We run a pool of small walking robots for universities and robot-sport events, and we repair them in our own workshop. We need a new untethered bipedal humanoid, 100 a year.

1. Two six-axis legs, two five-axis arms and a two-axis neck, all driven. The hands gesture and touch; they carry no payload.
2. No taller than 800 mm standing straight, and no more than 14 kg, so that one person can lift it.
3. It squats with flat feet: at least 100 degrees of knee bend and 90 degrees of forward hip swing.
4. Leg joints reach 300 degrees a second and arm joints 450.
5. Half an hour of walking on a charge, at an average draw of 150 W.
6. The battery travels as cabin baggage, so it stays under 100 Wh. It is changed at the trackside without tools.
7. A stop button on the robot and a radio stop both cut all motor power. The computer keeps running, so that we keep the log.
8. It sees depth, and can look at the floor 0.5 m ahead of its body.
9. It falls over daily, from standing, onto hard floors and running tracks. A fall must not press the stop button or put the joints out of line.
10. Our technicians change any joint's drive at a bench with hand tools. We want to stock very few kinds of drive.
11. It carries the organisers' start cards: 191 x 118 mm on the chest and 165 x 121 mm on one forearm.
12. Dry use only, 5 to 35 °C.

The maker is a precision machine shop that also assembles. No moulds or press tools will be made for this run, and one fitter builds each robot at a bench.

**Design reasoning**

**What one leg has to hold**

I design to 12.6 kg, which is what the links add up to, a weight of 124 N. Standing on one foot, the hip roll axis holds that weight at half the hip spacing: 124 N x 0.088 m = 10.9 Nm. In a flat-footed squat with the shins 45 degrees forward, each knee holds about 62 N x 0.110 m = 6.8 Nm. Tipping onto the toes, 94 mm ahead of the ankle, asks 124 x 0.094 = 11.7 Nm of the ankle. So a leg joint needs nearly 7 Nm for long periods, 12 Nm for short ones, and a reserve for stumbles.

An arm of about 1.5 kg, held out level with its centre halfway along the 286 mm reach, needs 1.5 x 9.81 x 0.143 = 2.1 Nm.

**Drive sizes for 22 joints**

The pool wants few spares. One size everywhere would be simplest, but a leg drive weighs about 0.4 kg and an arm drive about 0.23 kg. Leg drives in the arms would add 1.7 kg, most of it carried by the shoulders. A third size, only for the hip roll, would give that axis more continuous torque but add another spare. I start with two sizes: twelve square modules of 54 mm in the legs and ten of 44 mm in the arms. The hip roll turns out to need the third after all (see the end). The neck has two bought 36 mm servos.

| | Leg | Arm |
|---|---|---|
| Motor, rated / peak | 0.21 / 0.66 Nm | 0.11 / 0.32 Nm |
| Ratio | 36:1 | 30.25:1 |
| Joint, rated / peak | 6.5 / 20 Nm | 2.8 / 8 Nm |
| Joint speed | 360 deg/s | 540 deg/s |

The joint torques leave about 15% for gear losses. A leg's 6.5 Nm falls just short of the squat's 6.8 Nm, so a deep squat is held only briefly. A single 6:1 stage would give only 0.66 x 6 = 4 Nm, so there are two planetary stages. Both run in one ring gear, which needs one broach for each size.

**Gears that a small shop can cut**

The teeth are module 0.6. The suns have 12 teeth and are shifted outward by 0.3 module, which avoids undercut; the planets are shifted in by as much. At 20 Nm each output pin of a leg carries 20 / (3 x 0.0108) = 617 N, so the planets run on needle cages over 4 mm hardened pins. Suns and planets are hobbed from 16MnCr5 and case-hardened. The ring is thin and would warp in a quench, so it is broached from 42CrMo4 bought already tempered.

Housings are milled from 6061, and output flanges and rotor shafts are turned from 7075. Each module has a four-point contact bearing at its output, 35 x 44 x 5 mm in the legs, which takes bending as well as thrust. One encoder reads the rotor and one the output, so the controller sees the joint beyond the gears' backlash.

**Hips whose axes meet**

Setting the roll module below the pitch module would add at least 54 mm of height and leave the axes apart. Instead, the pitch modules lie back to back in the pelvis, and a bracket with two cheeks holds each roll module on the pitch axis. A yoke hangs from the roll module, with the yaw module under it. All three axes meet in one point, which keeps the leg's geometry simple to control. The shoulders repeat this in the smaller size.

Yokes and forks are held at both ends: by the output flange on one side and an idler bearing on the other. Their arms are milled plates, screwed to a base and, in the limbs, dowelled to it as well. At 20 Nm a leg's dowel pair, 32 mm apart, carries 20 / 0.032 = 625 N on each 3 mm dowel, or 88 MPa in shear. Both dowels of a pair work, so neither can stand in a slot, and their holes are held within 0.04 mm.

**Ankles without rods**

A motor high in the shin with a push rod would make a lighter foot. At 20 Nm and a 25 mm crank, though, the rod carries 800 N through two small ball ends, which wear and need setting. I drive both ankle axes directly: pitch under the shin, roll on the heel. The price is a heavy foot. A second bearing under the toe cap carries the front of the roll axis.

The thigh is 155 mm and the shin 156 mm, so a squat keeps the hip nearly over the foot. The shin is 7075, in two pieces joined by a tongue and two M4 screws, because a straight driver must reach the screws of both modules.

**A trunk that can fall**

Shells that carry load would save parts, but a cracked shell would then put the shoulders out of line. The load goes through an aluminium frame: three 6 mm shelves, two 3 mm sides, and 2 mm panels in front and, above the battery, behind. The panels are dowelled to the shelves and brace the frame sideways. The shells are 2 mm PA12, sintered from powder, as no moulds are allowed, and can be changed one at a time.

Stop button, main switch and charging jack lie in a well in the back. The button ends 10 mm below the shell's flat, so a flat floor doesn't reach it unless the shell gives by as much.

**Power, stop and leads**

Six cells of 4 Ah give 22.2 x 4 = 88.8 Wh, or 88.8 / 150 = 0.59 h. The pack slides in from behind, and is shut in by a door with two thumb screws.

Three MOSFETs and a relay in series switch the motor rail. The 12 V converter for the computer lies outside that switch. Jumpers of 4.5 mm carry power and CAN from module to module, with keyed plugs. The heaviest chain is an arm's, at 5 x 5 = 25 A peak; plugs and leads bear 30 A for short times. Most leads loop outside the joints, where they can be seen and replaced; the wrist's lies under the forearm shell. I draw the robot in mid-stride to lay them out; whether they follow every joint to the ends of its swing has still to be worked out.

**Building and opening it**

Modules are built and calibrated first. Then come pelvis, torso frame, legs from the hip down, arms from the shoulder down, neck and head, and last the trunk's shells. Each limb gets its leads and covers as it is built; the upper-arm shells and the elbow cuff go on before the elbow. Whether one fitter can hold each group while screwing it on, the first build must show. The limb modules' idler bearings are pressed onto their pins while the covers are loose. The idler arm then slides over the bearing and is bonded, so no press force passes through a module. To change such a drive, the technician unscrews the arm and draws it off with a puller.

**Check against the brief**

1. Axes: met, 24 driven.
2. Height: met, 724 mm of 800. Mass: not shown yet. The links add up to 12.6 kg of the 14 allowed, without the stronger hip roll drives, which must be added in. That is an estimate, so the first robot must be weighed.
3. Squat: met. The hip swings 100 degrees, where 90 are asked, and the knee 115 for 100, or 130 with the toes raised 20 degrees. With flat feet, the ankle at its 45 degrees and the knee at 100, the hip is 155 x sin 55° - 110 = 17 mm behind the ankle; the heel reaches 99 mm. At 12.6 kg a deep squat asks 62 N x 0.110 m = 6.8 Nm of each knee, a little over its rating, so it can't be held for long.
4. Speed: met at 22.2 V, with 360 and 540 degrees a second against 300 and 450. Legs and arms fall below their targets under about 18.5 V, near the end of a charge. The controller calls for a new pack there. How far the pack's voltage sags under load, which slows the joints sooner, has to be worked out.
5. Half an hour: not met on paper. The energy suffices, but the hip roll motors are overloaded (see below) and must give way to stronger ones; these are then to be tested walking.
6. Battery: met, 88.8 Wh, and no tools.
7. Stops: met. The joints have no brakes, so a stopped robot folds up and needs a hand or a hoist. Its limbs could crush fingers, and nothing slows them yet. The relay must short the motor rail as it drops out: the motors then brake through their drivers' diodes, and the robot sinks slowly. The sinking speed, and the current that the relay's resting contact must bear, have to be worked out.
8. Vision: met. With the head 60 degrees down, the stereo camera's axis meets the floor about 420 mm ahead of the neck, so a point 0.5 m ahead of the chest is within its range.
9. Falls: not shown yet. The button lies 10 mm deep, but how far the shell gives has to be worked out, as have the blows on dowels, gear teeth and bearings. Button and alignment are then to be tested in falls.
10. Repair: met with hand tools, but the eleven arms bonded to idler bearings, the neck's among them, need the puller. The ankle roll drives are screwed on from below, through four 7 mm holes in each sole; without these, the bonded sole would have to be peeled off and renewed. The screws of the toe cap and the toe post still lie under it, so changing either costs a sole until it gets holes there too. Few kinds of drive: partly missed. There are two sizes besides the neck's servos, three once the hip roll has its stronger motor, and idler pins, the thigh's round nose and the direction of the plugs make several builds of each. Spares come with a plain rear cover, to be swapped for the old one where that carries an idler pin; the pin then gets a new bearing, as the puller strains the old one. Will the pool stock the builds that remain?
11. Cards: met, with tape. The flats are narrower than the cards, so the edges stand free.
12. Dry use: the output bearings have seals and the joints no boots. Temperature is to be tested.

The main weakness is the hip roll. Its 10.9 Nm on one leg is above the 6.5 Nm rating and about half the peak. Walking loads each hip about half the time, which still heats its motor like a steady 7.7 Nm, so long walks are to be tested. That is above the rating too. It takes 0.21 x 7.7 / 6.5 = 0.25 Nm at the motor, and a tenth more for the guesses in mass and gait, so this axis needs a motor rated at 0.28 Nm at the same speed. Such a motor is longer, and the pitch modules have no room for it in the pelvis, so the hip roll needs a third size, at the cost of weight and another spare. Its longer housing widens the hip's bracket and yoke, and how these and their leads then clear the trunk has to be worked out. The robot can't stand on one leg for long, and the driver lowers the current when a winding passes 100 °C. Backlash is an estimated 20 arcminutes. A hanging arm must stay 8 degrees out to clear the hip. The feet have no force sensors. The close dowel holes need good jigs and inspection.

The model that follows has neither the hip roll's stronger motor nor the relay's shorting contact, and can't be released before it has both.

design.py (build123d, millimetres) builds the pieces and their assembly, and ends with product, the parts list, where each made piece names the folder of its shop programs. Its other words: bodies: what moves as one, the first standing still; joins: how the copies of a body hold; joints: a tree, each at 0 in the pose drawn; couples: gears, screws, belts and cables; cables: drawn only; order: each copy with the way it comes from, and how far; show: about six seconds of the product at work; yearly: how many are made in a year; spec: the ratings, loads, sizes and flows of such a product; drives: what moves each axis; tools: tool points with their payload; balances: it walks, flies, swims or balances; tolerances: datums, sizes and fits that matter, by piece. Part 1 of 4:

FILE: design.py
"""Small bipedal humanoid: two six-axis legs, two five-axis arms and a two-axis neck, in mid-stride."""

import math
from collections import defaultdict, namedtuple
from functools import cache
from types import SimpleNamespace

from build123d import *


# ---------------------------------------------------------------- skeleton (x to the robot's left, y to its back)
HIP_X, SHIN, ANKLE_Z = 88, 156, 50
SHOULDER_X, SHOULDER_Z = 145, 167          # heights in the trunk are above the hip axis
WRIST, HAND = 104, 168                     # from the elbow
PAN_Z, LENS_Z, LENS_SPACING = 256, 38, 70

STRIDE = {
    "right": dict(hip_pitch=26, hip_roll=-2, thigh_yaw=0, knee=43, shoulder_pitch=140, shoulder_roll=37, arm_yaw=86, elbow=0, wrist=0),
    "left": dict(hip_pitch=28, hip_roll=4, thigh_yaw=4, knee=77, ankle_pitch=38, ankle_roll=1, shoulder_pitch=2, shoulder_roll=8, arm_yaw=0, elbow=80, wrist=0),
    "neck": dict(pan=0, tilt=0),
}
RANGES = dict(hip_pitch=(-100, 100), hip_roll=(-15, 60), thigh_yaw=(-60, 60), knee=(0, 130), ankle_pitch=(-45, 45), ankle_roll=(-25, 25),
              shoulder_pitch=(-150, 150), shoulder_roll=(0, 120), arm_yaw=(-90, 90), elbow=(0, 115), wrist=(-150, 150), pan=(-90, 90), tilt=(-25, 60))
# Two limits of the controller depend on another joint. A hanging arm stays 8 degrees out, clear of the hip; raised forward it may come in to 0.
# The knee folds right up only with the toes raised 20 degrees; with them lower it stops at 115, before the heel meets the thigh.
HANGING_ROLL, FOLDED_ANKLE = 8, 20

# ---------------------------------------------------------------- joint modules and the plates that go with them
# A module's origin is the middle of its flange's face, with z along the output; depths are measured back from there.
LEG = SimpleNamespace(
    name="Leg", side=54, corner=7, length=54.5,
    bearing=(35, 44, 5), race=38.6, planet=24, face=5,                        # output bearing; teeth of a planet, width of the second stage
    stator=40, rotor=45, motor_bore=46.5, cover_bore=44, lobes=(9, 20.8, 11.8),      # motor, and the lightening bores round it
    bolt=3, tie=20, tie_length=45, end_holes=(23, 13), side_pitch=15, side_depths=(12, 39), side_thread=6, end_thread=6.5,
    flange_bolt=4, bolt_circle=27, pilot=14, output_pin=18, planet_pin=6.5,
    carrier=3, key_radius=22.5,                                               # first carrier's thickness; place of the ring gear's keys
    dowel=(3, 8), dowel_out=2.8, edge_dowels=16, side_dowels=19,              # in the edges of base plates, and in the mounting face
    plate=6, base=7, width=44, cheek=3, hub=2.5, edge_pitch=8, edge_screw=8, idler=(10, 19, 5), yoke=40, fork=46.5,
    shell_holes=(11, -20), rated=6.5, peak=20, speed=360)
ARM = SimpleNamespace(
    name="Arm", side=44, corner=5, length=47,
    bearing=(30, 37, 4), race=32.7, planet=21, face=3.5,                      # output bearing; teeth of a planet, width of the second stage
    stator=32, rotor=37, motor_bore=38.5, cover_bore=36, lobes=(6.6, 17.2, 10.2),    # motor, and the lightening bores round it
    bolt=2.5, tie=17, tie_length=40, end_holes=(18.5, 11), side_pitch=12, side_depths=(11, 32), side_thread=4.8, end_thread=6.5,
    flange_bolt=3, bolt_circle=22, pilot=12, output_pin=16, planet_pin=5.5,
    carrier=2, key_radius=19.2,                                               # first carrier's thickness; place of the ring gear's keys
    dowel=(2.5, 6), dowel_out=2, edge_dowels=13.5, side_dowels=17,            # in the edges of base plates, and in the mounting face
    plate=5, base=5, width=36, cheek=2.5, hub=2, edge_pitch=6, edge_screw=6, idler=(10, 15, 4), yoke=32, fork=29,
    shell_holes=(10.5, -26), rated=2.8, peak=8, speed=540)
NECK = SimpleNamespace(
    name="Neck", side=36, corner=4, length=40, bolt=2.5, end_holes=(14, 8), side_pitch=10, side_depths=(10, 31.5), side_thread=5, end_thread=6,
    flange_bolt=2.5, bolt_circle=18, pilot=9, plate=5, base=5, width=26, edge_pitch=7, edge_screw=6, idler=(10, 15, 4), fork=28,
    rated=1, peak=2.2, speed=300)

PROUD, LIP, SPIGOT, PILOT_HEIGHT = 1.5, 1.5, 1.8, 2     # flange over the housing; bearing lip; motor housing's spigot; flange's pilot
FIT, BOND, PRESS, LEAD_IN = 0.03, 0.04, 0.03, 0.4       # play of a pilot; of a bonded seat; interference; chamfer
COVER_FIT, BEARING_PRESS, SEAT_PRESS = 0.15, 0.005, 0.01      # play between milled rounds; interference in a small bearing, and in a bored bearing seat
RING_PRESS, DOWEL_PRESS, REAMER_ROOM = 0.06, 0.02, 0.6  # interference of a ring gear, and of a small dowel; a blind hole is drilled so much deeper than it is reamed
DOWEL_POSITION = 0.04                                   # zone in which a limb's dowel hole lies; the jigs have hardened bushes in jig-bored seats
REBATE, OVERHANG = 1, 0.8                               # a base plate sits in a step of each arm
COVER, COVER_FLOOR, COVER_SPIGOT, IDLER_SHANK, IDLER_BOSS = 10, 2, 1.2, 8, (13, 3)
MOTOR_FLOOR, MOTOR_WEB = 0.5, 2.5                       # behind the gear housing: the floor under the windings, and round them
LEAD_GROOVE, GROOVE_DEPTH, GROOVE_FLOOR = 6.5, 1.5, 1.2      # the motor's leads pass the rotor in a groove
END_PLATE, END_RING, TAB, TAB_PLAY = 2.5, (35.5, 30), 12, 0.15
BOARD, BOARD_D, BOARD_FLAT, BOARD_SCREWS = 1.6, 35, 15, 14      # driver board
BRIDGE, BRIDGE_Y, HEAT_PAD, HEAT_PAD_Y = (5, 7, 1), -7, (6, 6, 1), -7.5      # the driver's power chip, and the pad that takes its heat to the cover
HEAT_PAD_SQUEEZE = 0.15
MOTOR_SOCKET, MOTOR_SOCKET_Y, MOTOR_PLUG = (11, 4.6, 2.4), -14, 2.2
SOCKET = (24, 11, 5)                                    # twin bus socket: wide, long, high
SOCKET_MOUTH, PORT_PITCH, PLUG_HEAD = 19, 12, (11, 6, 8)
POWER_PINS, POWER_PIN_HOLE, PIN_ROW = (-3.2, -0.3), 1.8, 8      # across a port; their holes in the board; behind the mouth
ROTOR_BEARING, ROTOR_DISC, STATOR_BORE, SHAFT_BORE, ENCODER_ROD = (4, 9, 4), 1.8, 13, 2.4, 2
# Encoders. The rotor's ring has as many poles as the motor, so its field cancels on the axis, where the output's magnet gives its sensor 70 mT.
POLES, RING_MAGNET, ROD_MAGNET, MAGNET_GAP, ROTOR_SENSOR = 14, (10, 16, 2), (4, 1), 1.5, 8.5
MAGNET_CUP, CUP_POCKET, CUP_RECESS = (5.6, 2.7), 0.8, (6.2, 1.2)
MODULE, SUN, SHIFT, PRESSURE_ANGLE = 0.6, 12, 0.3, 20      # two planetary stages of the same ratio in one ring gear
BACKLASH = 0.025      # off each gear's teeth: a mesh has 0.05, and runs free with its centres 0.06 out
RING_ADDENDUM, RING_ALLOWANCE = 0.5, 0.01      # in modules: its tips stay clear of the planets' roots; its gaps are cut wider by what the press takes back
FIRST_FACE, TOOTH_LEAD, SLEEVE, SUN_SHANK, SUN_SQUARE = 3.5, 0.5, 5.4, 5.8, 4.4
RING_WAIST = (2.5, 5, 1.6, 2)      # of the legs' ring gear: front land, rear land, depth, radius
RING_KEY, KEY_OUT = (3, 10), 1      # round keys, which reach on into the motor housing
PIN_PLAY, FLANGE_CLOCK = 0.1, 30      # play of a pin in its socket; the flange's pins stand between its screws
PLANET_PIN, NEEDLE, NEEDLE_PLAY = 4, 1, 0.01
WASHER, WASHER_D, END_FLOAT, CLIP = 0.2, 30, 0.1, (1, 0.8)      # thrust washers; CLIP: width and depth of the flange's groove
NOSE, NOSE_SEAT, NOSE_SCREW = 13, 19.7, 30              # round nose of the thigh's module
KEY_SLOT = (32, 6, 1.6, 11)                             # cutter, width, depth and place of the fixture slot in a leg housing
CHEEK_DOWEL, CHEEK_DOWELS = (3, 6), (24, 7)             # from a hip cheek into the end of the roll module: size and place
FACE_THREAD, NOSE_HOLE = 4.5, (2, 2, 11, 21.5)          # depth of the second thread in each corner of a module's face; diameter, depth and place of the holes in the round nose
CORNER_BORE = (5, 13)                                   # lightening holes in the back of a leg's gear housing
FIXTURE_HOLE, COVER_HOLE = (3, 1.5, 13), (2, 1.5, 3)    # diameter, depth and place of the blind holes in an arm housing's sides, and in a leg cover's upper corners

for m in (LEG, ARM, NECK):
    m.half = (m.length + PROUD) / 2                     # from the middle of the housing to the flange's face, or to the idler bearing
for m in (LEG, ARM):
    m.bearing_end = PROUD + LIP + m.bearing[2]
    m.ring = SUN + 2 * m.planet                         # teeth
    m.stage = 1 + m.ring / SUN                          # 6 and 5.5, so 36:1 in the legs and 30.25:1 in the arms
    m.orbit = MODULE * (SUN + m.planet) / 2
    m.flange_end = m.bearing_end + 2.2
    m.bore = m.bearing[1] - PRESS                       # of the gear housing: N7 for the bearing
    m.carrier_at = m.flange_end + m.face + 2 * (WASHER + END_FLOAT)
    m.pin_end = m.carrier_at - WASHER - END_FLOAT
    m.pin_height = m.output_pin - m.pin_end             # the planets' pins stand out of the flange as dowels
    m.ring_end = m.carrier_at + m.carrier + FIRST_FACE + WASHER + 2 * END_FLOAT
    m.gear_end = m.ring_end + SPIGOT
    m.motor_end = m.length - COVER
    m.groove = m.motor_bore / 2 + GROOVE_DEPTH          # how far the lead grooves reach from the axis
    m.disc_end = m.motor_end - MAGNET_GAP - RING_MAGNET[2]
    m.rod_end = m.motor_end - MAGNET_GAP - ROD_MAGNET[1]
    m.hub_end = m.disc_end - ROTOR_DISC - 1
    m.stator_span = (m.gear_end + 1, m.hub_end + 0.5)
    m.yaw = m.yoke + m.base + m.length                  # from the roll axis to the yaw flange
    m.link = m.yaw + m.base + m.fork                    # thigh 155, upper arm 118

PELVIS_W, PELVIS_PLATE, PELVIS_FRAME, PELVIS_WINDOW = 96, 7, 3, (74, 44)
PELVIS_SLOT, PELVIS_SLOT_Z = (9, 3), -26.5
PELVIS_TOP = LEG.side / 2 + PELVIS_PLATE
HIP_FLANGE = HIP_X - LEG.side / 2 - LEG.plate
SHOULDER_FLANGE = SHOULDER_X - ARM.side / 2 - ARM.plate
FRAME_W, FRAME_D, SHELF, SIDE_PLATE, SHELF_SCREWS = 100, 80, 6, 3, 33
WEB, WEB_EDGE, WEB_PLAY = 2, 2, 0.1                     # front and rear panel: thickness, how far they pass their last shelves, play to each side plate
SHELF_D, WEB_W = FRAME_D - 2 * WEB, FRAME_W - 2 * WEB_PLAY
WEB_FIXINGS = dict(base=(39, (-31, 31)), deck=(22, (0,)), top=(39, (-31, 31)))      # in the edge of each shelf: a pair of dowels, and the screws
SLOT_PLAY = 1                                           # one dowel of each pair stands in a slot, which is so much longer than wide
FRONT_WINDOW, FRONT_ARCH = (54, 60, 135), (25, 48, 85)      # before the boards' plugs: wide, high, its middle; over the hip leads: half width, springing, apex
FRONT_TRIANGLES = (((41, 58), (41, 89), (20, 89)), ((42, 177), (42, 207), (12, 207)))      # lightening holes, on each side
FRONT_GABLE = (27, 176, 203)                            # and one in the middle: half width, foot, apex
REAR_WINDOWS = ((66, 17, 112.5), (66, 26, 155))         # for the power board's plugs; for the controls' wires and the computer's air
DECK_Z, TOP_Z = 94, PAN_Z - NECK.length - SHELF         # undersides
SHELVES = dict(base=PELVIS_TOP, deck=DECK_Z, top=TOP_Z)
SEAT_LENGTH = SHOULDER_FLANGE - ARM.length - FRAME_W / 2 - SIDE_PLATE
SEAT_POCKETS = ((31, 39), (39, 14))
WAIST_SCREWS, WAIST_DOWELS, LEAD_NOTCH = (27, 18), 40, (17, 12, 9.5)
BATTERY, BATTERY_Y, TRAY_WALL, TRAY_SCREWS, DOOR_SCREWS = (76, 84, 44), 14, 2.5, (30, -8, 31), 45.5
TRAY_RAILS, RAIL_HIGH, TRAY_PLAY, TRAY_RAMP = (-22, 0, 22), 2, 0.5, 4.5
FINGER_ROOM, DOOR_POST, INSERT, DOOR_WIDE, DOOR_TONGUE = 18, 8, (4, 4), 108, (48, 121)      # the tongue covers the battery's plug: its width and top
BATTERY_PAD, PAD_ROOM = (60, 30, 3), 2                  # the foam is squeezed by a third
JUMPER, TIE_RAIL, TIE_Z, TIE_BAND = 4.5, 12, 51, (2.5, 1)      # a tie holds each leg's two moving leads to the frame
P_CLIP, P_CLIP_REACH, HIP_CLIP_Z = (6, 0.8), 6, 76      # width and thickness of its band; from its screw to the lead; height of the hip pitch leads' clips
STACK_HOLES, STACK_BOARD, STANDOFFS = (36, 30), (84, 70), (6, 25, 18)
LIMB_SOCKETS, LIMB_MOUTHS = 13, STACK_BOARD[0] / 2 + 1
SENSOR, SENSOR_Z, SENSOR_SCREWS = (30, 22, 9), 66, 12
SHELL_SCREWS, PANEL_SCREWS = 31, 13
COVER_SCREWS = {-1: (SHELL_SCREWS, PANEL_SCREWS), 1: (SHELL_SCREWS,)}      # in the deck's front and rear edge
CONTROLS_Z, STOP_X, SWITCH_X, CHARGE_X = 189, 0, 27, -27
WELL, AIR_SLOT, AIR_SLOTS_Z = ((78, 32), (96, 48)), (30, 3), range(132, 157, 6)      # the controls lie in a well of the back shell: its floor and its mouth
FRONT_PLUGS, REAR_PLUGS = 21, dict(switch=26, stop=15.5, neck=-16.2, charger=-27.5)      # where leads meet the boards

# ---------------------------------------------------------------- shin, foot, forearm, head
SHIN_COLUMN, SHIN_FLANGE = (24, 22), (48, 40, 4)
LAP, LAP_SCREWS, SHIN_POCKET, SHIN_CLIP = (16, 23), (6.5, 17), 10, (-3.5, -42)      # the shin foot's tongue: width, height; the pockets' depth; the clip's screw
LAP_PLAY = 0.12                                         # of the tongue between the column's walls; two screws clamp it
ANKLE_CLIP = (14, 16)                                   # the clip's screw on the ankle fork's base: outward and up
TOE_BRIDGE, BRIDGE_REACH, BRIDGE_SCREWS = (22, 6), 39, 6.5      # closes the ankle fork in front
TOE_POST, TOE_POST_SCREWS = (27, 34, 6), 11             # width at the bearing and at the foot plate, thickness
SOLE, FOOT_PLATE, TOE, HEEL, FOOT_W, HEEL_W = 3, 5, -94, 99, 78, 50      # length
SOLE_ARCH = (38, 84)                                    # the sole is open under the middle of the foot
SOLE_HOLE = 7                                           # and under each heel screw, whose head passes
TOE_SCREWS = ((-26, -52), (26, -52), (0, -77))
FOREARM_FLANGE, FOREARM_SHELL_SCREWS = (44, 31, 4), (31, 10)
FOREARM_BOX, WRIST_TONGUE, FOREARM_FILLET = 54, (46, 97), 2.2      # from the elbow: the end of the frame's box; root and tip of its tongue
ROD_D, ROD_FLANGE, BALL_D, BALL_THREAD = 16, (30, ARM.plate), 35, 12
ROD_BORE, ROD_COUNTERBORE = (10, 40), 5.9               # the flange's counterbores are as wide as a drill that passes the rod
CAMERA, CAMERA_Y, CAMERA_SCREWS, LENS_D = (112, 22, 30), -17, 34, 16
HEAD_PLATE, HEAD_PLATE_SCREWS, HEAD_SCREWS = (84, 46, 5), 36, (66, 12)

# ---------------------------------------------------------------- shells: rows of (station, half width, from, to, fullness)
WALL = 2
TORSO_ROWS = [(35, 66, -56, 56, 4), (48, 79, -62, 61, 4), (64, 92, -67, 65, 4), (85, 100.5, -71, 68, 4), (110, 102.5, -72, 69, 4), (165, 102.5, -72, 69, 4),
              (190, 101, -70, 67, 4), (200, 98.5, -67, 64, 3.8), (212, 92, -61, 59, 3.6), (224, 82, -53, 51, 3.4), (234, 69, -43, 42, 3.2), (240, 55, -32, 32, 3)]
CHEST, BACK, TORSO_SCREWS = -70, 67, ((76, 76), (72, 203))
YOKE_RELIEF = (63, 45.5)                                # the shell's lower corners are notched for the hips' whole swing: from this x, up to this z
NECK_SCOOP, HIP_RELIEF, CHEST_PANEL, CHEST_SLOPE = (84, 52, 231), 44, (105, 100, 84), (-50, -69)
NECK_OPENING = (83, 82, 17)                             # cut upright inside the scoop, so that its rim ends in a land of 1.5
HEAD_ROWS = [(-30, 66, -21, 21, 3), (-27.5, 74, -26.5, 26.5, 3), (-22, 81, -31, 31, 3.1), (-10, 85.5, -34, 34, 3.2), (5, 86.5, -34.5, 34.5, 3.2),
             (18, 85.5, -34, 34, 3.2), (27, 82, -31.5, 31.5, 3.2), (32, 76.5, -27.5, 27.5, 3.1), (34, 70, -23, 23, 3)]      # from the back to the face
UPPER_ARM_ROWS = [(-57, 36.5, -37.5, 37.5, 3), (-44, 37.5, -39, 39, 3.4), (-30, 37.5, -39.5, 39.5, 3.5), (-16, 35.5, -39.5, 39.5, 3.1),
                  (0, 34.5, -39.5, 39.5, 3), (12, 32, -38.5, 38.5, 3), (20, 27, -36.5, 36.5, 3), (25, 20, -33, 33, 3), (27, 14, -29.5, 29.5, 3)]
EAR_GAP, EAR_ROOT, PLUG_NOTCH, STRAP = 28.3, -29, (44, -55), (-68, -57, 0.8)
STRAP_SEAT, CUFF, CUFF_SCREWS = (35.4, -36.4, 36.4, 3), (-83, -69, 36), 6
FOREARM_ROWS = [(-32, 33, -36, 36, 5), (0, 36, -36, 36, 4.5), (25, 40, -36, 36, 3.6), (45, 46, -38, 38, 2.8), (62, 49, -40, 40, 2.4),
                (78, 46, -38.5, 38.5, 2.4), (93, 39, -35, 35, 2.6), (104, 33, -31, 31, 2.8)]
FOREARM_TAIL, FOREARM_SLOT, FOREARM_FLAT, FLAT_ANGLE = 33, 30, 48.3, 3
TOE_ROWS = [(3, 39, -94, -10, 6), (14, 39, -94, -10, 6), (24, 38, -90, -10, 6), (50, 35.5, -86, -10, 6), (72, 32.5, -82, -10, 5.5),
            (84, 28.5, -78.5, -10, 5), (92, 22.5, -75, -10, 4.5), (96, 15, -71, -10, 4)]
BIB, BIB_Z, BIB_TILT, ARM_CARD, ARM_CARD_AT, ARM_CARD_TILT, CARD = (191, 118), 138, 2, (165, 121), (-28, 19), 8, 0.5


# ================================================================ holes and sketches
PITCH = {2: 0.4, 2.5: 0.45, 3: 0.5, 4: 0.7, 6: 1}
CLEARANCE = {2: 2.4, 2.2: 2.6, 2.5: 2.9, 2.9: 3.3, 3: 3.4, 4: 4.5}
CAP_HEAD = {2: 3.8, 2.5: 4.5, 3: 5.5, 4: 7}
COUNTERBORE = {2.5: 5, 2.9: 6, 3: 6, 4: 8}
UP, DOWN = (0, 0, 1), (0, 0, -1)
ON_FLOOR = (Align.CENTER, Align.CENTER, Align.MIN)

# A hole starts at "at" and runs along "way". kind: tapped, plain, seat or slot. head, sink: its counterbore.
# screw: (style, size, length) of the screw in it. dowel: (size, length) of the dowel that is pressed into it. pointed: it ends in the drill's cone.
Boring = namedtuple("Boring", "kind at way d depth through head sink screw dowel pointed", defaults=(False, 0, 0, None, None, False))


def tapped(size, points, way, depth, through=False):
    return [Boring("tapped", p, way, size, depth, through) for p in points]


def plain(d, points, way, depth, through=True):
    return [Boring("plain", p, way, d, depth, through) for p in points]


def shallow(d, at, way, depth):
    return Boring("plain", at, way, d, depth, pointed=True)


def seat(d, at, way, depth, through=False):
    """An H7 bore with a lead-in."""
    return [Boring("seat", at, way, d, depth, through)]


def dowelled(dowel, points, way, out, through=False):
    """Seats for pressed dowels, which stand out by so much."""
    return [Boring("seat", p, way, dowel[0] - DOWEL_PRESS, dowel[1] - out, through, dowel=dowel) for p in points]


def dowel_sockets(dowel, points, way, out):
    return [h for p in points for h in seat(dowel[0] + FIT, p, way, out + 0.2)]


def dowel_slot(dowel, at, depth):
    """Up through a plate: as wide as a dowel's socket, and longer along x."""
    return [Boring("slot", at, UP, dowel[0] + FIT, depth, True)]


def slot_cutter(hole):
    """A slot with its lead-in."""
    flank, ends = [(hole.d / 2 + LEAD_IN, 0), (hole.d / 2, LEAD_IN), (hole.d / 2, hole.depth)], [(s * SLOT_PLAY / 2, 0) for s in (-1, 1)]
    with BuildPart() as cutter:
        extrude(shape_of([*flank, *((-r, z) for r, z in flank[::-1])], Plane.YZ), SLOT_PLAY / 2, both=True)
        with Locations(*ends):
            add(turned([(0, 0), *flank, (0, hole.depth)]))
    return Pos(*hole.at) * cutter.part


def is_blind_reamed(hole):
    return hole.kind == "seat" and hole.d < 8 and not hole.through


def screwed(style, size, length, points, way, thickness, sink=None):
    """Clearance holes for screws. Cap heads are sunk flush unless sink says otherwise."""
    sink = (size + 0.2 if style == "Cap" else 0) if sink is None else sink
    return [Boring("plain", p, way, CLEARANCE[size], thickness, True, COUNTERBORE[size] if sink else 0, sink, (style, size, length)) for p in points]


def countersink(hole):
    """The diameter of the 90 degree cone at a hole's mouth, if it has one."""
    if hole.kind == "seat":
        return hole.d + 2 * LEAD_IN
    return 2.24 * hole.screw[1] if hole.screw and hole.screw[0] == "Countersunk" else 0


def drill(holes):
    """Cuts the holes out of the part that is being built."""
    cutters = []
    for h in holes:
        along = Plane(h.at, z_dir=h.way)
        if h.kind == "slot":
            cutters.append(slot_cutter(h))
        elif h.pointed:
            cutters.append(along * turned([(0, -1), (h.d / 2, -1), (h.d / 2, h.depth), (0, h.depth + 0.3 * h.d)]))
        else:
            cutters.append(Solid.make_cylinder(h.d / 2, h.depth, along))
        if h.kind == "tapped" and not h.through:
            cutters.append(Solid.make_cylinder((h.d - PITCH[h.d]) / 2, 2 * PITCH[h.d], along.offset(h.depth)))
        if is_blind_reamed(h):
            cutters.append(Solid.make_cylinder(round(h.d - 0.2, 1) / 2, REAMER_ROOM, along.offset(h.depth)))
        if h.sink:
            cutters.append(Solid.make_cylinder(h.head / 2, h.sink, along))
        if cone := countersink(h):
            cutters.append(Solid.make_cone(cone / 2, h.d / 2, (cone - h.d) / 2, along))
    add(cutters, mode=Mode.SUBTRACT)


def four(x, y, z):
    return [(i * x, j * y, z) for i in (-1, 1) for j in (-1, 1)]


def circle_of(d, count, z):
    return [(d / 2 * math.sin(2 * math.pi * k / count), d / 2 * math.cos(2 * math.pi * k / count), z) for k in range(count)]


def level(z):
    return Plane.XY.offset(z)


def octagon(side, corner, z=0):
    """A module's outline: a square with cut corners."""
    with BuildSketch(level(z)) as outline:
        Rectangle(side, side)
        chamfer(outline.vertices(), corner)
    return outline.sketch


def disc(d, z, bore=0):
    with BuildSketch(level(z)) as outline:
        Circle(d / 2)
        if bore:
            Circle(bore / 2, mode=Mode.SUBTRACT)
    return outline.sketch


def pads(width, height, radius, plane, points=((0, 0),)):
    """Rectangles with round corners."""
    with BuildSketch(plane) as outline:
        with Locations(*points):
            RectangleRounded(width, height, radius) if radius else Rectangle(width, height)
    return outline.sketch


def shape_of(points, plane, radius=0):
    with BuildSketch(plane) as outline:
        with BuildLine():
            Polyline(*points, close=True)
        make_face()
        if radius:
            fillet(outline.vertices(), radius)
    return outline.sketch


def turned(profile):
    """A round part from its (radius, z) outline."""
    with BuildPart() as part:
        revolve(shape_of(profile, Plane.XZ), Axis.Z)
    return part.part


def post(d, at, way, length):
    return Solid.make_cylinder(d / 2, length, Plane(at, z_dir=way))


def block(x0, x1, y0, y1, z0, z1):
    return Solid.make_box(x1 - x0, y1 - y0, z1 - z0, Plane((x0, y0, z0)))


# ================================================================ lofted skins
def section(z, half, y0, y1, n, count=32):
    """A closed outline at height z. n: 2 an ellipse, 3 full, 6 nearly square."""
    points = []
    for k in range(count // 8, count + count // 8):
        c, s = math.cos(2 * math.pi * k / count), math.sin(2 * math.pi * k / count)
        r = (abs(c) ** n + abs(s) ** n) ** (-1 / n)
        points.append(Vector(half * r * c, (y0 + y1) / 2 + (y1 - y0) / 2 * r * s, z))
    return Wire([Edge.make_spline(points, periodic=True, parameters=list(range(count + 1)))])


def even(rows, count=18):
    """Rows at even steps, on curves that pass through the given ones and never overshoot them."""
    steps = [math.hypot(b[0] - a[0], max(abs(v - u) for u, v in zip(a[1:4], b[1:4]))) for a, b in zip(rows, rows[1:])]
    rates = [[(v - u) / h for u, v in zip(a, b)] for a, b, h in zip(rows, rows[1:], steps)]
    slopes = [rates[0], *([2 * p * q / (p + q) if p * q > 0 else 0 for p, q in zip(a, b)] for a, b in zip(rates, rates[1:])), rates[-1]]
    out = []
    for i in range(count):
        s, k = i * sum(steps) / (count - 1), 0
        while k < len(steps) - 1 and s > steps[k]:
            s, k = s - steps[k], k + 1
        t, h = s / steps[k], steps[k]
        out.append([(1 + 2 * t) * (1 - t) ** 2 * a + t * (1 - t) ** 2 * h * p + t * t * (3 - 2 * t) * b + t * t * (t - 1) * h * q
                    for a, b, p, q in zip(rows[k], rows[k + 1], slopes[k], slopes[k + 1])])
    return out


def skin(rows, wall=0, open_ends=(), plane=Plane.XY):
    """The smooth solid through rows, or with wall the room inside it, which runs past the open ends (0, -1)."""
    rows = even(rows)
    if wall:
        inner = []
        for k, (z, half, y0, y1, n) in enumerate(rows):
            a, b = rows[max(k - 1, 0)], rows[min(k + 1, len(rows) - 1)]
            lean = math.atan2(b[1] - a[1], b[0] - a[0])
            across = wall * math.cos(lean)
            deep = [wall * math.hypot(1, slope) - side * slope * wall * math.sin(lean) for i, side in ((2, -1), (3, 1)) for slope in [(b[i] - a[i]) / (b[0] - a[0])]]
            inner.append([z + wall * math.sin(lean), half - across, y0 + deep[0], y1 - deep[1], n])
        for end, way in ((0, -1), (-1, 1)):
            if end in open_ends:
                inner[end][0] = rows[end][0] + way * 0.5
            else:
                inner[end][0] = way * min(way * inner[end][0], way * rows[end][0] - wall)
        rows = inner
    return Solid.make_loft([plane * section(*row) for row in rows])


# ================================================================ joint module: made pieces
def side_holes(m, depth, faces):
    """Tapped holes in a module's flats; the mounting face is -y."""
    return [h for f in faces for h in tapped(m.bolt, [(x, f * m.side / 2, -depth) for x in (-m.side_pitch, m.side_pitch)], (0, -f, 0), m.side_thread)]


def tie_holes(m, nose=False):
    length, sink = (NOSE_SCREW, NOSE_SEAT - PROUD) if nose else (m.tie_length, None)
    return screwed("Cap", m.bolt, length, four(m.tie, m.tie, -PROUD), DOWN, m.gear_end - PROUD, sink)


def key_places(m, z):
    """Two round keys lie in corners of the housing. They go in first and clock the ring gear as it is pressed."""
    return [(s * m.key_radius / math.sqrt(2), s * m.key_radius / math.sqrt(2), z) for s in (-1, 1)]


def cheek_sockets(m, sides, z, way):
    """In the ends of a leg module, for the dowels of the hip's cheeks."""
    x, y = CHEEK_DOWELS
    return dowel_sockets(CHEEK_DOWEL, [(s * x, j * y, z) for s in sides for j in (-1, 1) if m is LEG], way, CHEEK_DOWEL[1] - m.cheek)


def gear_housing_holes(m, nose=False):
    bore = seat(m.bore, (0, 0, -m.gear_end), UP, m.gear_end - PROUD - LIP)
    bore += [h for p in key_places(m, -m.gear_end) for h in seat(RING_KEY[0], p, UP, RING_KEY[1] - KEY_OUT)]
    if nose:
        d, depth, x, y = NOSE_HOLE
        return bore + tie_holes(m, nose) + plain(d, four(x, y, -PROUD), DOWN, depth, False)
    dowels = dowel_sockets(m.dowel, [(s * m.side_pitch, -m.side / 2, -m.side_dowels) for s in (-1, 1)], (0, 1, 0), m.dowel[1] - SHIN_FLANGE[2])
    d, depth, at = FIXTURE_HOLE
    fixture = [shallow(d, (s * m.side / 2, 0, -at), (-s, 0, 0), depth) for s in (-1, 1) if m is ARM]
    face = tapped(m.bolt, four(*m.end_holes, -PROUD), DOWN, m.end_thread) + tapped(m.bolt, four(*m.end_holes[::-1], -PROUD), DOWN, FACE_THREAD)
    light = plain(CORNER_BORE[0], four(*m.end_holes, -m.gear_end), UP, CORNER_BORE[1], False) if m is LEG else []
    return bore + tie_holes(m) + face + cheek_sockets(m, (1,), -PROUD, DOWN) + side_holes(m, m.side_depths[0], (-1, 1)) + dowels + fixture + light


def gear_housing(m, nose=False):
    """Holds the output bearing against its lip, and the ring gear behind it."""
    with BuildPart() as housing:
        extrude(octagon(m.side, m.corner, -m.gear_end), m.gear_end - PROUD)
        extrude(disc(m.race + 2, 0), -m.gear_end, mode=Mode.SUBTRACT)
        if nose:
            r = m.side / 2 - 0.2
            revolve(shape_of([(r, 0), (r, -NOSE), (r + 8, -NOSE - 8), (r + 8, 0)], Plane.XZ), Axis.Z, mode=Mode.SUBTRACT)
        elif m is LEG:
            cutter, width, depth, at = KEY_SLOT
            with Locations(*[(s * (m.side / 2 + cutter / 2 - depth), 0, -at) for s in (-1, 1)]):
                Cylinder(cutter / 2, width, mode=Mode.SUBTRACT)
        drill(gear_housing_holes(m, nose))
    return housing.part


def key_sockets(m):
    return plain(RING_KEY[0] + PIN_PLAY, key_places(m, -m.ring_end), DOWN, SPIGOT + KEY_OUT + 0.2, False)


def motor_housing_holes(m):
    return (seat(ROTOR_BEARING[1] + BOND / 2, (0, 0, -m.hub_end), UP, 2 * ROTOR_BEARING[2]) + plain(ROTOR_BEARING[1] - 1.6, [(0, 0, -m.hub_end)], UP, m.hub_end - m.ring_end)
            + plain(CLEARANCE[m.bolt], four(m.tie, m.tie, -m.motor_end), UP, m.motor_end - m.gear_end) + side_holes(m, m.side_depths[1], (-1,)) + key_sockets(m))


def tabs(m, z, play=0):
    """A cross that reaches into the four flats."""
    with BuildSketch(level(z)) as cross:
        for turn in (0, 90):
            RectangleRounded(2 * (m.groove - play), TAB - 2 * play, 2.2, rotation=turn)
    return cross.sketch


def motor_housing(m):
    """Its hub carries the stator outside and the rotor's bearings inside."""
    floor, end = m.gear_end + MOTOR_FLOOR, level(-m.motor_end)
    with BuildPart() as housing:
        extrude(octagon(m.side, m.corner, -m.motor_end), m.motor_end - m.gear_end)
        extrude(disc(m.bore - FIT, -m.gear_end), SPIGOT)
        chamfer(housing.edges().group_by(Axis.Z)[-1], LEAD_IN)
        with BuildSketch(end):
            Circle(m.motor_bore / 2)
            d, far, near = m.lobes
            with Locations(*[p[:2] for p in four(far, near, 0)], (-near, far), (near, far)):
                Circle(d / 2)
        extrude(amount=m.motor_end - m.gear_end - MOTOR_WEB, mode=Mode.SUBTRACT)
        extrude(disc(m.stator - 1.5, -m.motor_end), m.motor_end - floor, mode=Mode.SUBTRACT)
        with BuildSketch(end), PolarLocations(m.groove - LEAD_GROOVE / 2 - 1.5, 4):
            SlotCenterToCenter(3, LEAD_GROOVE)
        extrude(amount=m.motor_end - m.gear_end - GROOVE_FLOOR, mode=Mode.SUBTRACT)
        extrude(tabs(m, -m.motor_end), END_PLATE, mode=Mode.SUBTRACT)
        hub, shoulder = (STATOR_BORE - BOND) / 2, -m.stator_span[0] - 2.5
        add(turned([(0, -floor), (hub + 1.5, -floor), (hub + 1.5, shoulder), (hub, shoulder), (hub, LEAD_IN - m.hub_end), (hub - LEAD_IN, -m.hub_end), (0, -m.hub_end)]))
        drill(motor_housing_holes(m))
    return housing.part


def end_plate_holes():
    return tapped(2, [(s * BOARD_SCREWS, 0, 0) for s in (-1, 1)], UP, END_PLATE, True)


def end_plate(m):
    """Holds the driver board to the motor housing, so that the motor is plugged in before the cover goes on.
    It is open under the bus socket and forked round the motor's leads."""
    with BuildPart() as plate:
        with BuildSketch():
            Circle(END_RING[0] / 2)
            add(tabs(m, 0, TAB_PLAY))
            Circle(END_RING[1] / 2, mode=Mode.SUBTRACT)
            with Locations((-BOARD_SCREWS, 0), (BOARD_SCREWS, 0)):
                Circle(2.5)
            with Locations((0, TAB / 2 - TAB_PLAY + m.side / 2)):
                Rectangle(2 * m.side, m.side, mode=Mode.SUBTRACT)
            with Locations((0, -END_RING[0] / 2 - m.side / 2)):
                SlotOverall(m.side, LEAD_GROOVE, rotation=90, mode=Mode.SUBTRACT)
        extrude(amount=END_PLATE)
        drill(end_plate_holes())
    return plate.part


PEDESTAL = COVER - BOARD - BRIDGE[2] - HEAT_PAD[2] + HEAT_PAD_SQUEEZE      # above the cover's back


def rear_cover_holes(m):
    (d, depth, at), corner, slant = COVER_HOLE, (m.side - m.corner) / 2, math.sqrt(0.5)
    corners = [shallow(d, (s * corner, corner, -m.motor_end - at), (-s * slant, -slant, 0), depth) for s in (-1, 1) if m is LEG]
    return (tapped(m.bolt, four(m.tie, m.tie, -m.motor_end), DOWN, COVER, True) + tapped(m.bolt, four(*m.end_holes, -m.length), UP, m.end_thread)
            + seat(IDLER_SHANK, (0, 0, -m.length), UP, IDLER_BOSS[1], True) + cheek_sockets(m, (-1, 1), -m.length, UP) + corners)


def rear_cover(m):
    """The sockets look out of its +y side, the motor's leads turn in a pocket at -y, and a pedestal cools the driver's power chip. Inside"""
    floor = COVER_FLOOR - m.length
    with BuildPart() as cover:
        extrude(octagon(m.side, m.corner, -m.length), COVER)
        extrude(disc(m.motor_bore - COVER_FIT, -m.motor_end), COVER_SPIGOT)
        chamfer(cover.edges().group_by(Axis.Z)[-1], LEAD_IN)
        with BuildSketch(level(-m.motor_end)):
            for turn in (0, 90):
                Rectangle(m.side, TAB + 2, rotation=turn)
        extrude(amount=COVER_SPIGOT, mode=Mode.SUBTRACT)
        with BuildSketch(level(floor)):
            Circle(m.cover_bore / 2)
            RectangleRounded(TAB, m.groove, 3.2, align=(Align.CENTER, Align.MAX))
        extrude(amount=COVER, mode=Mode.SUBTRACT)
        extrude(pads(SOCKET[0] + 1, m.side - 10, 0, level(IDLER_BOSS[1] - m.length), [(0, m.side / 2)]), COVER, mode=Mode.SUBTRACT)
        extrude(disc(IDLER_BOSS[0], floor), IDLER_BOSS[1] - COVER_FLOOR)
        extrude(pads(*HEAT_PAD[:2], 0, level(floor), [(0, HEAT_PAD_Y)]), PEDESTAL - COVER_FLOOR)
        drill(rear_cover_holes(m))
    return cover.part


def planet_places(m, z):
    return [(m.orbit * math.cos(math.radians(a)), m.orbit * math.sin(math.radians(a)), z) for a in (0, 120, 240)]


def output_flange_holes(m):
    pins = [h for p in planet_places(m, -m.flange_end) for h in seat(PLANET_PIN - PRESS, p, UP, m.flange_end, True)]
    between_pins = [(-y, x, 0) for x, y, _ in circle_of(m.bolt_circle, 3, 0)]
    return tapped(m.flange_bolt, between_pins, DOWN, m.flange_end, True) + pins + seat(ENCODER_ROD + BOND, (0, 0, -m.flange_end), UP, m.flange_end + PILOT_HEIGHT, True)


def output_flange_profile(m):
    pilot, rim, hub, back = (m.pilot - FIT) / 2, m.race / 2 - 0.1, (m.bearing[0] + 0.01) / 2, -m.flange_end
    groove = [(hub, -m.bearing_end), (hub - CLIP[1], -m.bearing_end), (hub - CLIP[1], -m.bearing_end - CLIP[0]), (hub, -m.bearing_end - CLIP[0])]
    return [(0, PILOT_HEIGHT), (pilot - LEAD_IN, PILOT_HEIGHT), (pilot, PILOT_HEIGHT - LEAD_IN), (pilot, 0), (rim - 0.3, 0), (rim, -0.3),
            (rim, -PROUD - LIP), (hub, -PROUD - LIP), *groove, (hub, back + LEAD_IN), (hub - LEAD_IN, back), (0, back)]


def output_flange(m):
    """Sits in the output bearing, and is the carrier of the second planet stage. Its back"""
    with BuildPart() as flange:
        revolve(shape_of(output_flange_profile(m), Plane.XZ), Axis.Z)
        drill(output_flange_holes(m))
    return flange.part


# Gears. Suns are shifted out and planets in by as much, so the centre distances are the plain ones.
def flank_angle(teeth, shift, r, thinner):
    """Half the angle that a tooth covers at radius r."""
    pressure, pitch = math.radians(PRESSURE_ANGLE), MODULE * teeth / 2
    there = math.acos(min(pitch * math.cos(pressure) / r, 1))
    return (MODULE * (math.pi / 2 + 2 * shift * math.tan(pressure)) - thinner) / (2 * pitch) + math.tan(pressure) - pressure - math.tan(there) + there


def tooth_flanks(teeth, shift, steps, inner=False):
    """Points on each involute, all round from the first tooth on +x. inner: the room inside a ring gear, whose gaps are these teeth."""
    pitch, base = MODULE * (teeth / 2 + shift), MODULE * teeth / 2 * math.cos(math.radians(PRESSURE_ANGLE))
    low, high, thinner = (pitch - RING_ADDENDUM * MODULE, pitch + 1.25 * MODULE, -BACKLASH - RING_ALLOWANCE) if inner else (base, pitch + MODULE, BACKLASH)
    start, end = (math.sqrt(r * r - base * base) for r in (low, high))
    radii = [math.hypot(base, start + (end - start) * k / steps) for k in range(steps + 1)]
    return [[(r * math.cos(a), r * math.sin(a)) for r in radii[::-side] for a in [2 * math.pi * k / teeth + side * flank_angle(teeth, shift, r, thinner)]]
            for k in range(teeth) for side in (-1, 1)]


def toothed(teeth, shift, z, inner=False):
    """Under the base circle, the flanks of suns and planets run straight in to the root."""
    flanks, root = tooth_flanks(teeth, shift, 2 if inner else 4, inner), tip_radius(teeth, shift) - 2.25 * MODULE
    with BuildSketch(level(z)) as outline:
        with BuildLine():
            for k, (flank, following) in enumerate(zip(flanks, flanks[1:] + flanks[:1])):
                for n in range(0, len(flank) - 1, 2):
                    ThreePointArc(*flank[n:n + 3])
                floor = [Vector(p).normalized() * root for p in (flank[-1], following[0]) if k % 2 and not inner]
                Polyline(flank[-1], *floor, following[0])
        make_face()
    return outline.sketch


def tip_radius(teeth, shift):
    return MODULE * (teeth / 2 + shift + 1)


def ring_gear_profile(m):
    outside, inside, relief, front = (m.bore + RING_PRESS) / 2, MODULE * (m.ring / 2 - SHIFT - RING_ADDENDUM), m.race / 2 + 0.6, -m.bearing_end
    return [(relief, front), (outside - 0.3, front), (outside, front - 0.3), (outside, -m.ring_end), (inside, -m.ring_end), (inside, -m.flange_end), (relief, -m.flange_end)]


def ring_gear(m):
    """Slides over its keys, and is pressed into the gear housing against the output bearing's outer ring.
    It is cut from steel that is sold tempered to 30 HRC and is not quenched, so it stays round; its hollow flanks bear 430 MPa at a leg's rated torque, 760 at the peak."""
    profile = ring_gear_profile(m)
    outside, inside = profile[2][0], profile[-2][0]
    with BuildPart() as ring:
        revolve(shape_of([(r - 0.1 if r < m.race / 2 else r, z) for r, z in profile], Plane.XZ), Axis.Z)
        if m is LEG:
            front, rear, depth, radius = RING_WAIST
            with BuildSketch(Plane.XZ), Locations((outside - depth + radius, -(m.bearing_end + front + m.ring_end - rear) / 2)):
                SlotOverall(m.ring_end - m.bearing_end - front - rear, 2 * radius, rotation=90)
            revolve(axis=Axis.Z, mode=Mode.SUBTRACT)
        with Locations((0, 0, -m.ring_end)):
            Cone(inside + TOOTH_LEAD, inside - TOOTH_LEAD, 2 * TOOTH_LEAD, align=ON_FLOOR, mode=Mode.SUBTRACT)
        extrude(toothed(m.ring, -SHIFT, 0, inner=True), -m.length, mode=Mode.SUBTRACT)
        add([post(RING_KEY[0] + FIT, p, DOWN, m.length) for p in key_places(m, 0)], mode=Mode.SUBTRACT)
    return ring.part


PLANET_BORE, SUN_BORE = PLANET_PIN + 2 * NEEDLE + NEEDLE_PLAY, ROTOR_BEARING[0] - 0.02


def tooth_lead(teeth, shift, front):
    """What the chamfer takes off the teeth at the end that goes in first."""
    tip = tip_radius(teeth, shift)
    return turned([(tip - TOOTH_LEAD, front), (tip + TOOTH_LEAD, front), (tip + TOOTH_LEAD, front - 2 * TOOTH_LEAD)])


def planet(m, face):
    """Runs on needles, between hardened washers."""
    with BuildPart() as gear:
        extrude(toothed(m.planet, -SHIFT, 0), face)
        add(tooth_lead(m.planet, -SHIFT, face), mode=Mode.SUBTRACT)
        extrude(disc(PLANET_BORE, 0), face, mode=Mode.SUBTRACT)
        chamfer(gear.edges().filter_by(GeomType.CIRCLE).filter_by(lambda edge: edge.is_closed).sort_by(Axis.Z)[-1], 0.3)
    return gear.part


def first_sun_span(m):
    """Tip, end of the teeth, and end of the sleeve that holds the rotor bearings' inner rings."""
    teeth_end = WASHER + END_FLOAT - m.ring_end
    return teeth_end + FIRST_FACE, teeth_end, -m.hub_end + 2 * ROTOR_BEARING[2]


def first_sun(m):
    """Pressed on the rotor shaft."""
    tip, teeth_end, end = first_sun_span(m)
    with BuildPart() as gear:
        extrude(toothed(SUN, SHIFT, teeth_end), FIRST_FACE)
        add(tooth_lead(SUN, SHIFT, tip), mode=Mode.SUBTRACT)
        extrude(disc(SLEEVE, end), teeth_end - end)
        extrude(disc(SUN_BORE, end), tip - end, mode=Mode.SUBTRACT)
    return gear.part


def sun_shank_profile(m):
    return [(SUN_SHANK / 2 - 2 * LEAD_IN, -m.carrier), (SUN_SHANK / 2, LEAD_IN - m.carrier), (SUN_SHANK / 2, WASHER)]


def second_sun(m):
    """Its square end is pressed into the first carrier, and shuts in a thrust washer; z = 0 is that carrier's front."""
    with BuildPart() as gear:
        add(turned([(0, -m.carrier), *sun_shank_profile(m), (0, WASHER)]))
        extrude(pads(SUN_SQUARE + 0.02, SUN_SQUARE + 0.02, 0, level(WASHER)), -m.length, mode=Mode.INTERSECT)
        extrude(toothed(SUN, SHIFT, WASHER), m.face + END_FLOAT)
        add(tooth_lead(SUN, SHIFT, WASHER + m.face + END_FLOAT), mode=Mode.SUBTRACT)
        extrude(disc(SHAFT_BORE, 0), m.length, both=True, mode=Mode.SUBTRACT)
    return gear.part


def make_thrust_washer():
    """One lies on the first carrier, and one is bonded to the motor housing: no planet touches aluminium."""
    with BuildPart() as washer:
        extrude(disc(WASHER_D, 0, SUN_SHANK + 0.2), WASHER)
    return washer.part


def thrust_plate(m):
    """Lies on the output flange's back, over its pins and its screw holes."""
    with BuildPart() as plate:
        extrude(disc(WASHER_D, 0, SHAFT_BORE), WASHER)
        drill(plain(PLANET_PIN + 0.2, planet_places(m, 0), UP, WASHER))
    return plate.part


def carrier_holes(m):
    return [h for p in planet_places(m, 0) for h in seat(PLANET_PIN - PRESS, p, DOWN, m.carrier, True)]


def carrier(m):
    """The first stage's carrier floats between the two sets of planets."""
    with BuildPart() as plate:
        with BuildSketch() as outline:
            Circle(m.orbit + PLANET_PIN)
            with PolarLocations(m.orbit + 8, 3, 60):
                Circle(m.orbit + 1.5, mode=Mode.SUBTRACT)
            fillet(outline.vertices(), 1.5)
        extrude(amount=-m.carrier)
        extrude(pads(SUN_SQUARE, SUN_SQUARE, 0, Plane.XY), -m.carrier, mode=Mode.SUBTRACT)
        drill(carrier_holes(m))
    return plate.part


def rotor_shaft_profile(m):
    shaft, tip, front = (ROTOR_BEARING[0] + BEARING_PRESS) / 2, first_sun_span(m)[0], -m.disc_end + ROTOR_DISC
    rim, boss, hub, recess = (m.stator + 0.6 - BOND) / 2, (RING_MAGNET[0] - BOND) / 2, ROTOR_BEARING[1] / 2, CUP_RECESS[0] / 2
    outside = [(shaft - 0.3, tip), (shaft, tip - 0.3), (shaft, -m.hub_end), (SLEEVE / 2, -m.hub_end), (SLEEVE / 2, front + 0.7), (hub, front + 0.7), (hub, front),
               (rim, front), (rim, front - 1), (rim + 1.2, front - 1), (rim + 1.2, -m.disc_end), (boss, -m.disc_end), (boss, -m.disc_end - 0.7)]
    return [(SHAFT_BORE / 2, tip), *outside, (recess, -m.disc_end - 0.7), (recess, CUP_RECESS[1] - m.disc_end), (SHAFT_BORE / 2, CUP_RECESS[1] - m.disc_end)]


def rotor_shaft(m):
    """Hollow shaft and the disc that carries the magnet ring."""
    return turned(rotor_shaft_profile(m))


CUP_BORES = (ROD_MAGNET[0] + 0.05, ENCODER_ROD + 0.05)


def make_magnet_cup():
    """Centres the output encoder's magnet on its rod."""
    (d, length), (pocket, bore) = MAGNET_CUP, CUP_BORES
    with BuildPart() as cup:
        extrude(disc(d, -CUP_POCKET, bore), length)
        extrude(disc(pocket, 0), -CUP_POCKET, mode=Mode.SUBTRACT)
    return cup.part


def idler_pin_profile():
    shank, journal = (IDLER_SHANK + PRESS) / 2, (LEG.idler[0] + 0.01) / 2
    top = PROUD + LEG.idler[2]
    return [(0, top), (journal - LEAD_IN, top), (journal, top - LEAD_IN), (journal, PROUD), (5.7, PROUD), (5.7, 0), (shank, 0),
            (shank, 0.3 - IDLER_BOSS[1]), (shank - 0.3, -IDLER_BOSS[1]), (0, -IDLER_BOSS[1])]


def make_idler_pin():
    return turned(idler_pin_profile())


def board_holes():
    """The driver board lies with its parts toward the cover: z = 0 is the side that faces the rotor."""
    return [Boring("plain", (x, 0, BOARD), DOWN, 2.2, BOARD, True, screw=("Cap", 2, 4)) for x in (-BOARD_SCREWS, BOARD_SCREWS)]


def power_pins():
    """Across a twin socket, from its middle."""
    return [port * PORT_PITCH / 2 + x for port in (-1, 1) for x in POWER_PINS]

def make_driver_board():
    with BuildPart() as board:
        extrude(disc(BOARD_D, 0), BOARD)
        add(block(-BOARD_D, BOARD_D, BOARD_FLAT, BOARD_D, 0, BOARD), mode=Mode.SUBTRACT)
        drill(board_holes() + plain(POWER_PIN_HOLE, [(x, SOCKET_MOUTH - PIN_ROW, 0) for x in power_pins()], UP, BOARD))
    return board.part


def make_leg_gear_housing(): return gear_housing(LEG)
def make_thigh_gear_housing(): return gear_housing(LEG, nose=True)
def make_arm_gear_housing(): return gear_housing(ARM)
def make_leg_motor_housing(): return motor_housing(LEG)
def make_arm_motor_housing(): return motor_housing(ARM)
def make_leg_rear_cover(): return rear_cover(LEG)
def make_arm_rear_cover(): return rear_cover(ARM)
def make_leg_output_flange(): return output_flange(LEG)
def make_arm_output_flange(): return output_flange(ARM)
def make_leg_rotor_shaft(): return rotor_shaft(LEG)
def make_arm_rotor_shaft(): return rotor_shaft(ARM)
def make_leg_ring_gear(): return ring_gear(LEG)
def make_arm_ring_gear(): return ring_gear(ARM)
def make_leg_end_plate(): return end_plate(LEG)
def make_arm_end_plate(): return end_plate(ARM)
def make_leg_thrust_plate(): return thrust_plate(LEG)
def make_arm_thrust_plate(): return thrust_plate(ARM)
def make_leg_planet(): return planet(LEG, LEG.face)
def make_leg_first_planet(): return planet(LEG, FIRST_FACE)
def make_arm_planet(): return planet(ARM, ARM.face)
def make_leg_first_sun(): return first_sun(LEG)
def make_arm_first_sun(): return first_sun(ARM)
def make_leg_second_sun(): return second_sun(LEG)
def make_arm_second_sun(): return second_sun(ARM)
def make_leg_carrier(): return carrier(LEG)
def make_arm_carrier(): return carrier(ARM)


# ================================================================ joint module: bought parts
def tube(bore, outside, z0, z1):
    return turned([(bore / 2, z0), (outside / 2, z0), (outside / 2, z1), (bore / 2, z1)])


def inner_ring(size, race=None):
    bore, outside, width = size
    return tube(bore, race or bore + 0.32 * (outside - bore), 0, width)


def outer_ring(size, race=None):
    bore, outside, width = size
    return tube((race or bore + 0.32 * (outside - bore)) + 0.1, outside, 0, width)


def stator(m):
    """Twelve wound teeth on a laminated core."""
    front, back = m.stator_span
    with BuildPart() as core:
        extrude(disc(m.stator, -front - 2.5, STATOR_BORE), front - back + 5)
        extrude(disc(m.stator - 3, -front, STATOR_BORE + 6), front - back)
        with PolarLocations(m.stator / 2, 12):
            Box(m.stator - STATOR_BORE - 7, 1.2, 2 * m.length, mode=Mode.SUBTRACT)
    return core.part


def rotor(m):
    """Steel ring lined with magnets."""
    return tube(m.stator + 0.6, m.rotor, -m.disc_end + ROTOR_DISC - 1, -m.stator_span[0] - 2.5)


def retaining_ring(m):
    return tube(m.bearing[0] + 0.01 - 2 * CLIP[1], m.race - 0.2, -m.bearing_end - CLIP[0] + 0.02, -m.bearing_end) - block(0, m.side, -1.5, 1.5, -m.length, 0)


def pin(d, length):
    return turned([(0, 0), (0.4 * d, 0), (d / 2, 0.1 * d), (d / 2, length - 0.1 * d), (0.4 * d, length), (0, length)])


def rod_length(m):
    return m.rod_end + PILOT_HEIGHT


def needle_cage(width):
    return tube(PLANET_PIN + NEEDLE_PLAY, PLANET_BORE, 0, width)


def cuboid(size):
    with BuildPart() as part:
        Box(*size, align=ON_FLOOR)
    return part.part


def motor_tongue():
    x, y = MOTOR_SOCKET[0] / 2 - 0.8, MOTOR_SOCKET[1] / 2 - 0.8
    return shape_of([(-x, -y), (x, -y), (x, y - 1), (x - 1, y), (-x, y)], level(MOTOR_SOCKET[2]))


def motor_socket():
    """Keyed, for three phases and the thermistor. Origin: its middle, on the board."""
    with BuildPart() as socket:
        Box(*MOTOR_SOCKET, align=ON_FLOOR)
        extrude(motor_tongue(), -2, mode=Mode.SUBTRACT)
    return socket.part


def motor_plug():
    """Goes in from above; the leads leave its -y side."""
    with BuildPart() as plug:
        extrude(motor_tongue(), -1.9)
        extrude(pads(*MOTOR_SOCKET[:2], 0, level(MOTOR_SOCKET[2])), MOTOR_PLUG)
    return plug.part


def bus_socket():
    """Two keyed ports of two power and two CAN contacts each. Origin: the middle of its mouth, on the board."""
    wide, long, high = SOCKET
    with BuildPart() as socket:
        add(block(-wide / 2, wide / 2, -long, 0, 0, high))
        for x in (-PORT_PITCH / 2, PORT_PITCH / 2):
            extrude(plug_tongue(x), 5, mode=Mode.SUBTRACT)
    return socket.part


def plug_tongue(x=0):
    return shape_of([(x - 4.8, 0.8), (x + 4.8, 0.8), (x + 4.8, 3), (x + 3.6, 4.2), (x - 4.8, 4.2)], Plane.XZ)


def plug_nose(m):
    return max(m.side / 2 - SOCKET_MOUTH + 0.2, 0.4)


def bus_plug(m):
    """Moulded on its lead; its nose reaches through the cover's wall."""
    wide, long, high = PLUG_HEAD
    with BuildPart() as plug:
        extrude(plug_tongue(), 4.8)
        add(block(-wide / 2, wide / 2, 0, plug_nose(m), 0.1, SOCKET[2] - 0.1))
        extrude(pads(wide, high, 1.5, Plane.XZ.offset(-plug_nose(m)), [(0, SOCKET[2] - high / 2)]), -long)
    return plug.part


def servo_holes():
    return tapped(NECK.bolt, four(*NECK.end_holes, -NECK.length), UP, NECK.end_thread) + [h for z in NECK.side_depths for h in side_holes(NECK, z, (-1,))]


def servo_flange_holes():
    return tapped(NECK.flange_bolt, circle_of(NECK.bolt_circle, 3, 0), DOWN, 5.5)


def servo_case(idler):
    """Neck servo module, with two bus ports in its +y side; the last in the chain has an idler stub, and one port in its +x side."""
    m = NECK
    with BuildPart() as case:
        extrude(octagon(m.side, m.corner, -m.length), m.length - PROUD)
        extrude(disc(24.1, 0), -8, mode=Mode.SUBTRACT)
        if idler:
            extrude(disc(11.4, -m.length), -PROUD)
            extrude(disc(m.idler[0] + BEARING_PRESS, -m.length), -PROUD - m.idler[2])
        for x in (PORT_PITCH / 2, -PORT_PITCH / 2)[:1 if idler else 2]:
            extrude(servo_ports(idler) * plug_tongue(x), 5, mode=Mode.SUBTRACT)
        drill(servo_holes())
    return case.part


def servo_ports(idler):
    return Rot(0, 0, -90 * idler) * Pos(0, NECK.side / 2, -27 if idler else -9) * Rot(0, 180, 0)


def servo_output():
    with BuildPart() as output:
        extrude(disc(24, 0), -8)
        extrude(disc(NECK.pilot - FIT, 0), PILOT_HEIGHT)
        drill(servo_flange_holes())
    return output.part


def screw(style, d, length):
    """Origin: the face that bears on the work; the shank points to -z."""
    r, end = d / 2, [(d / 2, 0.12 * d - length), (0.38 * d, -length), (0, -length)]
    if style == "Cap":
        top, head = d, [(CAP_HEAD[d] / 2 - 0.1 * d, d), (CAP_HEAD[d] / 2, 0.9 * d), (CAP_HEAD[d] / 2, 0), (r, 0)]
    elif style == "Button":
        top, head = 0.55 * d, [(0.5 * d, 0.55 * d), (0.8 * d, 0.33 * d), (0.94 * d, 0.08 * d), (0.94 * d, 0), (r, 0)]
    elif style == "Thumb":
        return turned([(0, 2.5 * d), (1.9 * d, 2.5 * d), (2 * d, 2.4 * d), (2 * d, 1.7 * d), (d, 1.7 * d), (d, 0), (r, 0), *end])
    elif style == "Countersunk":
        top, head = 0, [(1.12 * d, 0), (r, -0.62 * d)]
    else:
        top, head, end = 0.82 * d, [(0.62 * d, 0.82 * d), (0.95 * d, 0.45 * d), (0.95 * d, 0), (r, 0)], [(r, 0.8 * d - length), (0.1 * d, -length), (0, -length)]
    with BuildPart() as part:
        revolve(shape_of([(0, top), *head, *end], Plane.XZ), Axis.Z)
        with BuildSketch(level(top)):
            if style == "Tapping":
                Rectangle(d, 0.22 * d)
                Rectangle(0.22 * d, d)
            else:
                RegularPolygon((0.41 if style == "Cap" else 0.32) * d, 6, major_radius=False)
        extrude(amount=-0.42 * d, mode=Mode.SUBTRACT)
    return part.part


# ================================================================ plates of hips, shoulders, yokes and forks
def flange_screws(m, thickness):
    """A plate on a flange: z = 0 lies on the flange, which pilots it."""
    grip = thickness - m.flange_bolt - 0.2
    length = max(n for n in (5, 6, 8, 10, 12) if n - grip < (4.5 if m is NECK else 7))
    return screwed("Cap", m.flange_bolt, length, circle_of(m.bolt_circle, 3, thickness), DOWN, thickness)


def on_flange(m, thickness):
    dowels = [] if m is NECK else plain(PLANET_PIN + PIN_PLAY, circle_of(-2 * m.orbit, 3, 0), UP, m.pin_height + 0.3, False)
    return flange_screws(m, thickness) + seat(m.pilot, (0, 0, 0), UP, PILOT_HEIGHT + 0.3) + dowels


def edge_threads(m, length, z, depth=None):
    return [h for s in (-1, 1) for h in tapped(m.bolt, [(s * length / 2, y, z) for y in (-m.edge_pitch, m.edge_pitch)], (-s, 0, 0), depth or m.edge_screw - 0.6)]


def edge_dowels(m, length, z, places=None):
    """With the screws, they take the joint's torque from an arm into its base, and line up the idler bearing."""
    places = () if m is NECK else places or (-m.edge_dowels, m.edge_dowels)
    return [h for s in (-1, 1) for y in places for h in dowelled(m.dowel, [(s * length / 2, y, z)], (-s, 0, 0), m.dowel_out)]


def pitch_bracket_holes(m):
    return on_flange(m, m.plate) + edge_threads(m, m.length - PROUD, m.plate / 2, m.end_thread) + edge_dowels(m, m.length - PROUD, m.plate / 2)


def pitch_bracket(m):
    """On the pitch flange; the roll module lies against it, between two cheeks."""
    with BuildPart() as bracket:
        extrude(pads(m.length - PROUD, m.width, 2, Plane.XY), m.plate)
        drill(pitch_bracket_holes(m))
    return bracket.part


def cheek_holes(m):
    """The screws only clamp. The bracket's two dowels take the limb's torques, and at the hip two more pass them on into the roll module. Dowels"""
    (x, y), (dowel_x, dowel_y), bracket = m.end_holes, CHEEK_DOWELS, (m.side + m.plate) / 2
    return (screwed("Countersunk", m.bolt, 8, [(x, s * y, m.cheek) for s in (-1, 1)], DOWN, m.cheek)
            + screwed("Button", m.bolt, 8, [(bracket, s * m.edge_pitch, m.cheek) for s in (-1, 1)], DOWN, m.cheek)
            + [h for s in (-1, 1) for h in seat(m.dowel[0] + FIT, (bracket, s * m.edge_dowels, 0), UP, m.cheek, True)]
            + dowelled(CHEEK_DOWEL, [(dowel_x, s * dowel_y, 0) for s in (-1, 1) if m is LEG], UP, CHEEK_DOWEL[1] - m.cheek, True))
